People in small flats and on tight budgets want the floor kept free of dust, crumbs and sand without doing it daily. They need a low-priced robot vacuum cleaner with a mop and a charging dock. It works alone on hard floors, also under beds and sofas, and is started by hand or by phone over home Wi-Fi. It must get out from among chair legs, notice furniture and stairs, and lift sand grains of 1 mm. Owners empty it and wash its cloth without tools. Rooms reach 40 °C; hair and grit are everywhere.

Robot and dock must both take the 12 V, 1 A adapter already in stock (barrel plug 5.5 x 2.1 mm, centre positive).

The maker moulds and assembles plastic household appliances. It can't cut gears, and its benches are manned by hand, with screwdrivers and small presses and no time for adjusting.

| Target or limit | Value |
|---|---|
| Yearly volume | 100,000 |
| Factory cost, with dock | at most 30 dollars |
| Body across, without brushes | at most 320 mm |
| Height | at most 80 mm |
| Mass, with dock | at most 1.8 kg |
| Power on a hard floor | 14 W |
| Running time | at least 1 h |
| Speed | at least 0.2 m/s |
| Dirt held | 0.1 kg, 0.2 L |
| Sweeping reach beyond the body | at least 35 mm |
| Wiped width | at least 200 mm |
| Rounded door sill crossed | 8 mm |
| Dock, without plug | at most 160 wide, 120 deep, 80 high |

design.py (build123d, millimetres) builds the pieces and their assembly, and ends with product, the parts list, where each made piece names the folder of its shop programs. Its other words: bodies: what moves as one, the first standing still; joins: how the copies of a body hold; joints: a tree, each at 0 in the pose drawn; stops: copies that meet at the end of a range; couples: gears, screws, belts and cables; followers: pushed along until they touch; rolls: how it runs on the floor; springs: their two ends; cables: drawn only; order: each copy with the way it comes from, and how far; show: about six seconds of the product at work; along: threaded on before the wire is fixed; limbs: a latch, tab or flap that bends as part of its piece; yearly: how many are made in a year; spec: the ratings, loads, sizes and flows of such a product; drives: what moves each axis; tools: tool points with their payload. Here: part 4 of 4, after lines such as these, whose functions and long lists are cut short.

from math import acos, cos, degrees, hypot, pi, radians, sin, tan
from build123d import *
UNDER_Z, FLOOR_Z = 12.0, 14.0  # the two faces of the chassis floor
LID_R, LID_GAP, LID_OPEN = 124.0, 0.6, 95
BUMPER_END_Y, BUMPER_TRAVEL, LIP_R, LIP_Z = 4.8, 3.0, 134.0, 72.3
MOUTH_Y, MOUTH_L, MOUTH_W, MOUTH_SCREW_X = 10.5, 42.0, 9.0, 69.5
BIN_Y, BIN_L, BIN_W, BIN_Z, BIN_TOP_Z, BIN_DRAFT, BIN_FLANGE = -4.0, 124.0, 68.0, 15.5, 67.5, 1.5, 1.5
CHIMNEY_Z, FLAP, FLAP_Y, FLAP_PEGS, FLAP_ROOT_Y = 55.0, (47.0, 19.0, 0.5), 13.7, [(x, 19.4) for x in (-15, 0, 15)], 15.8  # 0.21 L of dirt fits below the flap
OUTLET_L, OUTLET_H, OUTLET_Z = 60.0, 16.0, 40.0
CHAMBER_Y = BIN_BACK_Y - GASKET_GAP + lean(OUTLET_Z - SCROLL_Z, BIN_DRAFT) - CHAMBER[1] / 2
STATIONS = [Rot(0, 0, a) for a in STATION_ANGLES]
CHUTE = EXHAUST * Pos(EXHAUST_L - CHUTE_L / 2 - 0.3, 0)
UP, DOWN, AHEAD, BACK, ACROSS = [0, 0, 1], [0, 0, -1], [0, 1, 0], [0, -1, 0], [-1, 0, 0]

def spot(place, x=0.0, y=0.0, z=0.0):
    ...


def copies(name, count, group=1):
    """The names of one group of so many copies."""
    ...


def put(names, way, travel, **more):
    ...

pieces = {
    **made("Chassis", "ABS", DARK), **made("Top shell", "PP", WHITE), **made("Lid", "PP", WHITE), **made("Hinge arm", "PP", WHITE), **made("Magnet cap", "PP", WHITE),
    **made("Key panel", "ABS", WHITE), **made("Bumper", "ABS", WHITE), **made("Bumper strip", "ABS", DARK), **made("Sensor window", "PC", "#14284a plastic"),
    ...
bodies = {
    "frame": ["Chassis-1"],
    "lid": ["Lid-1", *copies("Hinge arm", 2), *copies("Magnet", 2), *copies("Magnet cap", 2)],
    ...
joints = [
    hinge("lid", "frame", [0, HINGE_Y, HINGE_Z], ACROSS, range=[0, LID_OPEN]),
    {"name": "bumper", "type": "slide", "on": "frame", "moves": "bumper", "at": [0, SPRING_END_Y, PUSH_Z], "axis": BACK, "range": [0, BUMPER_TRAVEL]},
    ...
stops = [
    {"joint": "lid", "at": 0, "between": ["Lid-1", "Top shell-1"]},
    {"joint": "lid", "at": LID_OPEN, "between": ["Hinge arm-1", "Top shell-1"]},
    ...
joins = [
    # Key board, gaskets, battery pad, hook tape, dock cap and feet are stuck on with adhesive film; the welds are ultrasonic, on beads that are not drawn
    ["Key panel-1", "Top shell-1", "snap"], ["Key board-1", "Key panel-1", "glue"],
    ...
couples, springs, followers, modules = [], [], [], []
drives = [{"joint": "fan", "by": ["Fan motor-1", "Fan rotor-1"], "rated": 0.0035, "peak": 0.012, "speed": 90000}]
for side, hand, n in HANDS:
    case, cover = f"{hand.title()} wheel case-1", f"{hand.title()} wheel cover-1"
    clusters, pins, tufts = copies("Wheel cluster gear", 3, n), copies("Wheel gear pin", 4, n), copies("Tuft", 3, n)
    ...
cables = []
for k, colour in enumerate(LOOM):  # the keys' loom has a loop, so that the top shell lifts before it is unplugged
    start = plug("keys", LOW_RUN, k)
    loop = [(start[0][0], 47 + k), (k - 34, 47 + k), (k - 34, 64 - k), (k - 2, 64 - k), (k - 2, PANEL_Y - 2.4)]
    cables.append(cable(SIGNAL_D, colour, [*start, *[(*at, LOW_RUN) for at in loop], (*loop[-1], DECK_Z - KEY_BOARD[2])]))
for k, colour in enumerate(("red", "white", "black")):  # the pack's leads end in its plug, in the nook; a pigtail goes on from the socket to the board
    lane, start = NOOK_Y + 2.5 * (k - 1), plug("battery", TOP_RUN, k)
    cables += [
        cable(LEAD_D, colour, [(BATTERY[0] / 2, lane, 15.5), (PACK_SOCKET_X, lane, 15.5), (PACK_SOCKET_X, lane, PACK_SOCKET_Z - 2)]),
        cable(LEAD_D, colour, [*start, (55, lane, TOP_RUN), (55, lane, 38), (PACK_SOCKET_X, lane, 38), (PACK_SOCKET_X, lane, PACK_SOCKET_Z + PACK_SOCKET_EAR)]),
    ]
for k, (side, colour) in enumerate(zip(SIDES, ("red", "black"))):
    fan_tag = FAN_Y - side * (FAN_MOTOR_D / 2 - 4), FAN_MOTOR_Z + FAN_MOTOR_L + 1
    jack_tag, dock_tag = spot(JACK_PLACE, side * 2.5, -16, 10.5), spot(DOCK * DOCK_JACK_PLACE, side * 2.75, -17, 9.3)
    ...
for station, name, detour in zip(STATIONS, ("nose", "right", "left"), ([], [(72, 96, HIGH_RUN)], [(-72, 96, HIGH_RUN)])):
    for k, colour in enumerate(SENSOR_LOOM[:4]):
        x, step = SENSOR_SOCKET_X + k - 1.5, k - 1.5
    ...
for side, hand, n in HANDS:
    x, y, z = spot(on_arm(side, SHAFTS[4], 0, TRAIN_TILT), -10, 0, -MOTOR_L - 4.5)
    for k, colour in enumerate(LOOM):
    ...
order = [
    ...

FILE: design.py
    {"group": "top", "steps": [
        {"put": ["Top shell-1"]}, put(copies("Magnet", 2, 2), UP, 15), put(copies("Magnet cap", 2, 2), UP, 15), put("@panel", UP, 15), put(copies("Hinge arm", 2), DOWN, 55),
        put("Hinge pin-1", [1, 0, 0], 18), put("Hinge pin-2", [-1, 0, 0], 18), put("@lid", UP, 10)]},
    put("@top", UP, 60), put(copies("Shell screw", 6), DOWN, 65),
    {"group": "bumper", "steps": [{"put": ["Bumper-1"]}, *[put(f"Sensor window-{k + 1}", spot(station, y=-1), 20) for k, station in enumerate(STATIONS)]]},
    put("@bumper", AHEAD, 150), put("Bumper strip-1", DOWN, 25), put(copies("Strip screw", 5), DOWN, 25),
    put("Battery pad-1", DOWN, 35), put("Battery pack-1", DOWN, 35), put("Battery hatch-1", DOWN, 20), put(copies("Hatch screw", 2), DOWN, 25),
    put(copies("Felt washer", 2), DOWN, 15), put("@right brush", DOWN, 15), put("@left brush", DOWN, 15), put(copies("Brush screw", 2), DOWN, 20),
    {"group": "mop", "steps": [{"put": ["Mop backing-1"]}, put("Mop pile-1", DOWN, 10), put("Mop edging-1", UP, 10), put(copies("Hook tape", 3), UP, 10), put("Mop holder-1", UP, 10)]},
    put("@mop", DOWN, 20),
    {"group": "dock", "steps": [
        {"put": ["Dock base-1"]}, put(copies("Dock contact", 2), DOWN, 15), put(copies("Contact screw", 2), DOWN, 15), put(["Jack-2", "Jack pin-2"], UP, 55),
        put("Dock board-1", UP, 45), put("Dock tower-1", UP, 60), put(copies("Dock screw", 2), DOWN, 65), put("Light pipe-1", UP, 15),
        put("Dock cap-1", UP, 10), put(copies("Dock foot", 4), DOWN, 10)]},
    put("@dock", AHEAD, 80),
]

product = {
    "name": "Round robot vacuum cleaner with mop and charging dock",
    "yearly": 100000,
    "pieces": pieces, "bodies": bodies, "joins": joins, "joints": joints, "stops": stops, "couples": couples,
    "followers": followers, "springs": springs, "drives": drives, "order": order,
    # Rails: the dock's adapter gives 12 V 1 A at the jack or the pads, for the charger (8.4 V, 0.9 A); the pack gives 7.4 V through a 3 A fuse and the
    #   main switch under the floor, which cuts everything; a step-down converter gives 3.3 V, 0.6 A at the peak, to controller, Wi-Fi and keys, and through
    #   a load switch to sensors and encoders. Asleep the robot draws under 0.5 mA. Its cables end in keyed JST plugs on the main board; the dock's are soldered.
    # Plugs, by series and ways: XH 2 main switch, XH 3 pack, XH 4 fan; PH 2 brushes, PH 3 jack and pads, PH 4 sensors, PH 5 wheels, PH 6 nose board;
    #   ZH 2 bumper switches, ZH 5 keys. Fan, jack and pads use only the outer two ways.
    # Wheel motors and their Hall encoders: a DRV8833 (0.35 A each, limited to 0.83 A), which brakes in 15 mm; five-wire looms with a loop for the suspension.
    # Fan (1.1 A, 3.6 A at the start, with a resettable fuse) and brushes (0.3 A each): low-side MOSFETs with shunts that tell a jam, twin leads.
    #   The left brush's socket has its poles the other way round, so that the brushes turn against each other.
    # Three drop and three wall sensors: analogue inputs, four-wire cables. Their emitters are pulsed and the dark reading is taken off; no echo,
    #   or a detector that sunlight saturates, counts as a drop. Two 38 kHz receivers for the dock's beams: inputs, in the nose board's six-wire cable.
    # The dock's three beams, 0.05 A each, run at 3.3 V from a step-down converter, which bears them steadily.
    # Two bumper switches: inputs with pull-ups, twin leads.
    # Touch keys and status light: five-wire loom. Either key stops all drives, and so do the drop sensors when the robot is lifted or turned over.
    # By the encoders, the robot reverses only over floor just crossed going forward; out of the dock, by its own length at most.
    "cables": cables,
    "limbs": [{"name": "flap", "of": "Flap-1", "box": [[-FLAP[0], MOUTH_Y - FLAP[1], CHIMNEY_Z - 1], [FLAP[0], FLAP_ROOT_Y, CHIMNEY_Z + 2]],
               "at": [0, FLAP_ROOT_Y, CHIMNEY_Z + FLAP[2] / 2], "axis": ACROSS, "range": [0, 70]}],
    "rolls": {"along": AHEAD, "wheels": [["right wheel", "Tyre-1"], ["left wheel", "Tyre-2"], ["roller", "Caster roller-1"]]},
    "tools": [{"on": "Dust bin-1", "at": [0, BIN_Y, OUTLET_Z], "payload_kg": 0.1}],
    "show": [
        {"move": {"roll": -70, "dock": 70}, "seconds": 0.6},
        {"move": {"roll": -200, "dock": 200, "right brush": 720, "left brush": 720, "fan": 3600, "flap": 70}, "seconds": 1.4, "steady": True},
        {"move": {"roll": -70, "dock": 70, "right brush": 1440, "left brush": 1440, "fan": 7200}, "seconds": 1.4, "steady": True},
        {"move": {"roll": 0, "dock": 0, "bumper": BUMPER_TRAVEL, "flap": 0}, "seconds": 0.6},
        {"move": {"bumper": 0, "lid": LID_OPEN}, "seconds": 1},
        {"move": {"bin": 60}, "seconds": 0.8},
        {"move": {"bin": 0}, "seconds": 0.6},
        {"move": {"lid": 0}, "seconds": 0.8},
    ],
    "spec": {"grams": 1500, "volts": 7.4, "watts": 14, "run_hours": 1, "flows": [
        {"of": "air", "bar": 0.01, "in": [0, MOUTH_Y, UNDER_Z + 1], "out": [0, BIN_Y - 8, OUTLET_Z], "open": {"flap": 70}, "bore": 5},  # from the mouth to the filters
        {"of": "air", "bar": 0.01, "in": [0, CHAMBER_Y, OUTLET_Z], "out": spot(CHUTE, z=FLOOR_Z + 3), "bore": 5}]},  # and on through the fan
}
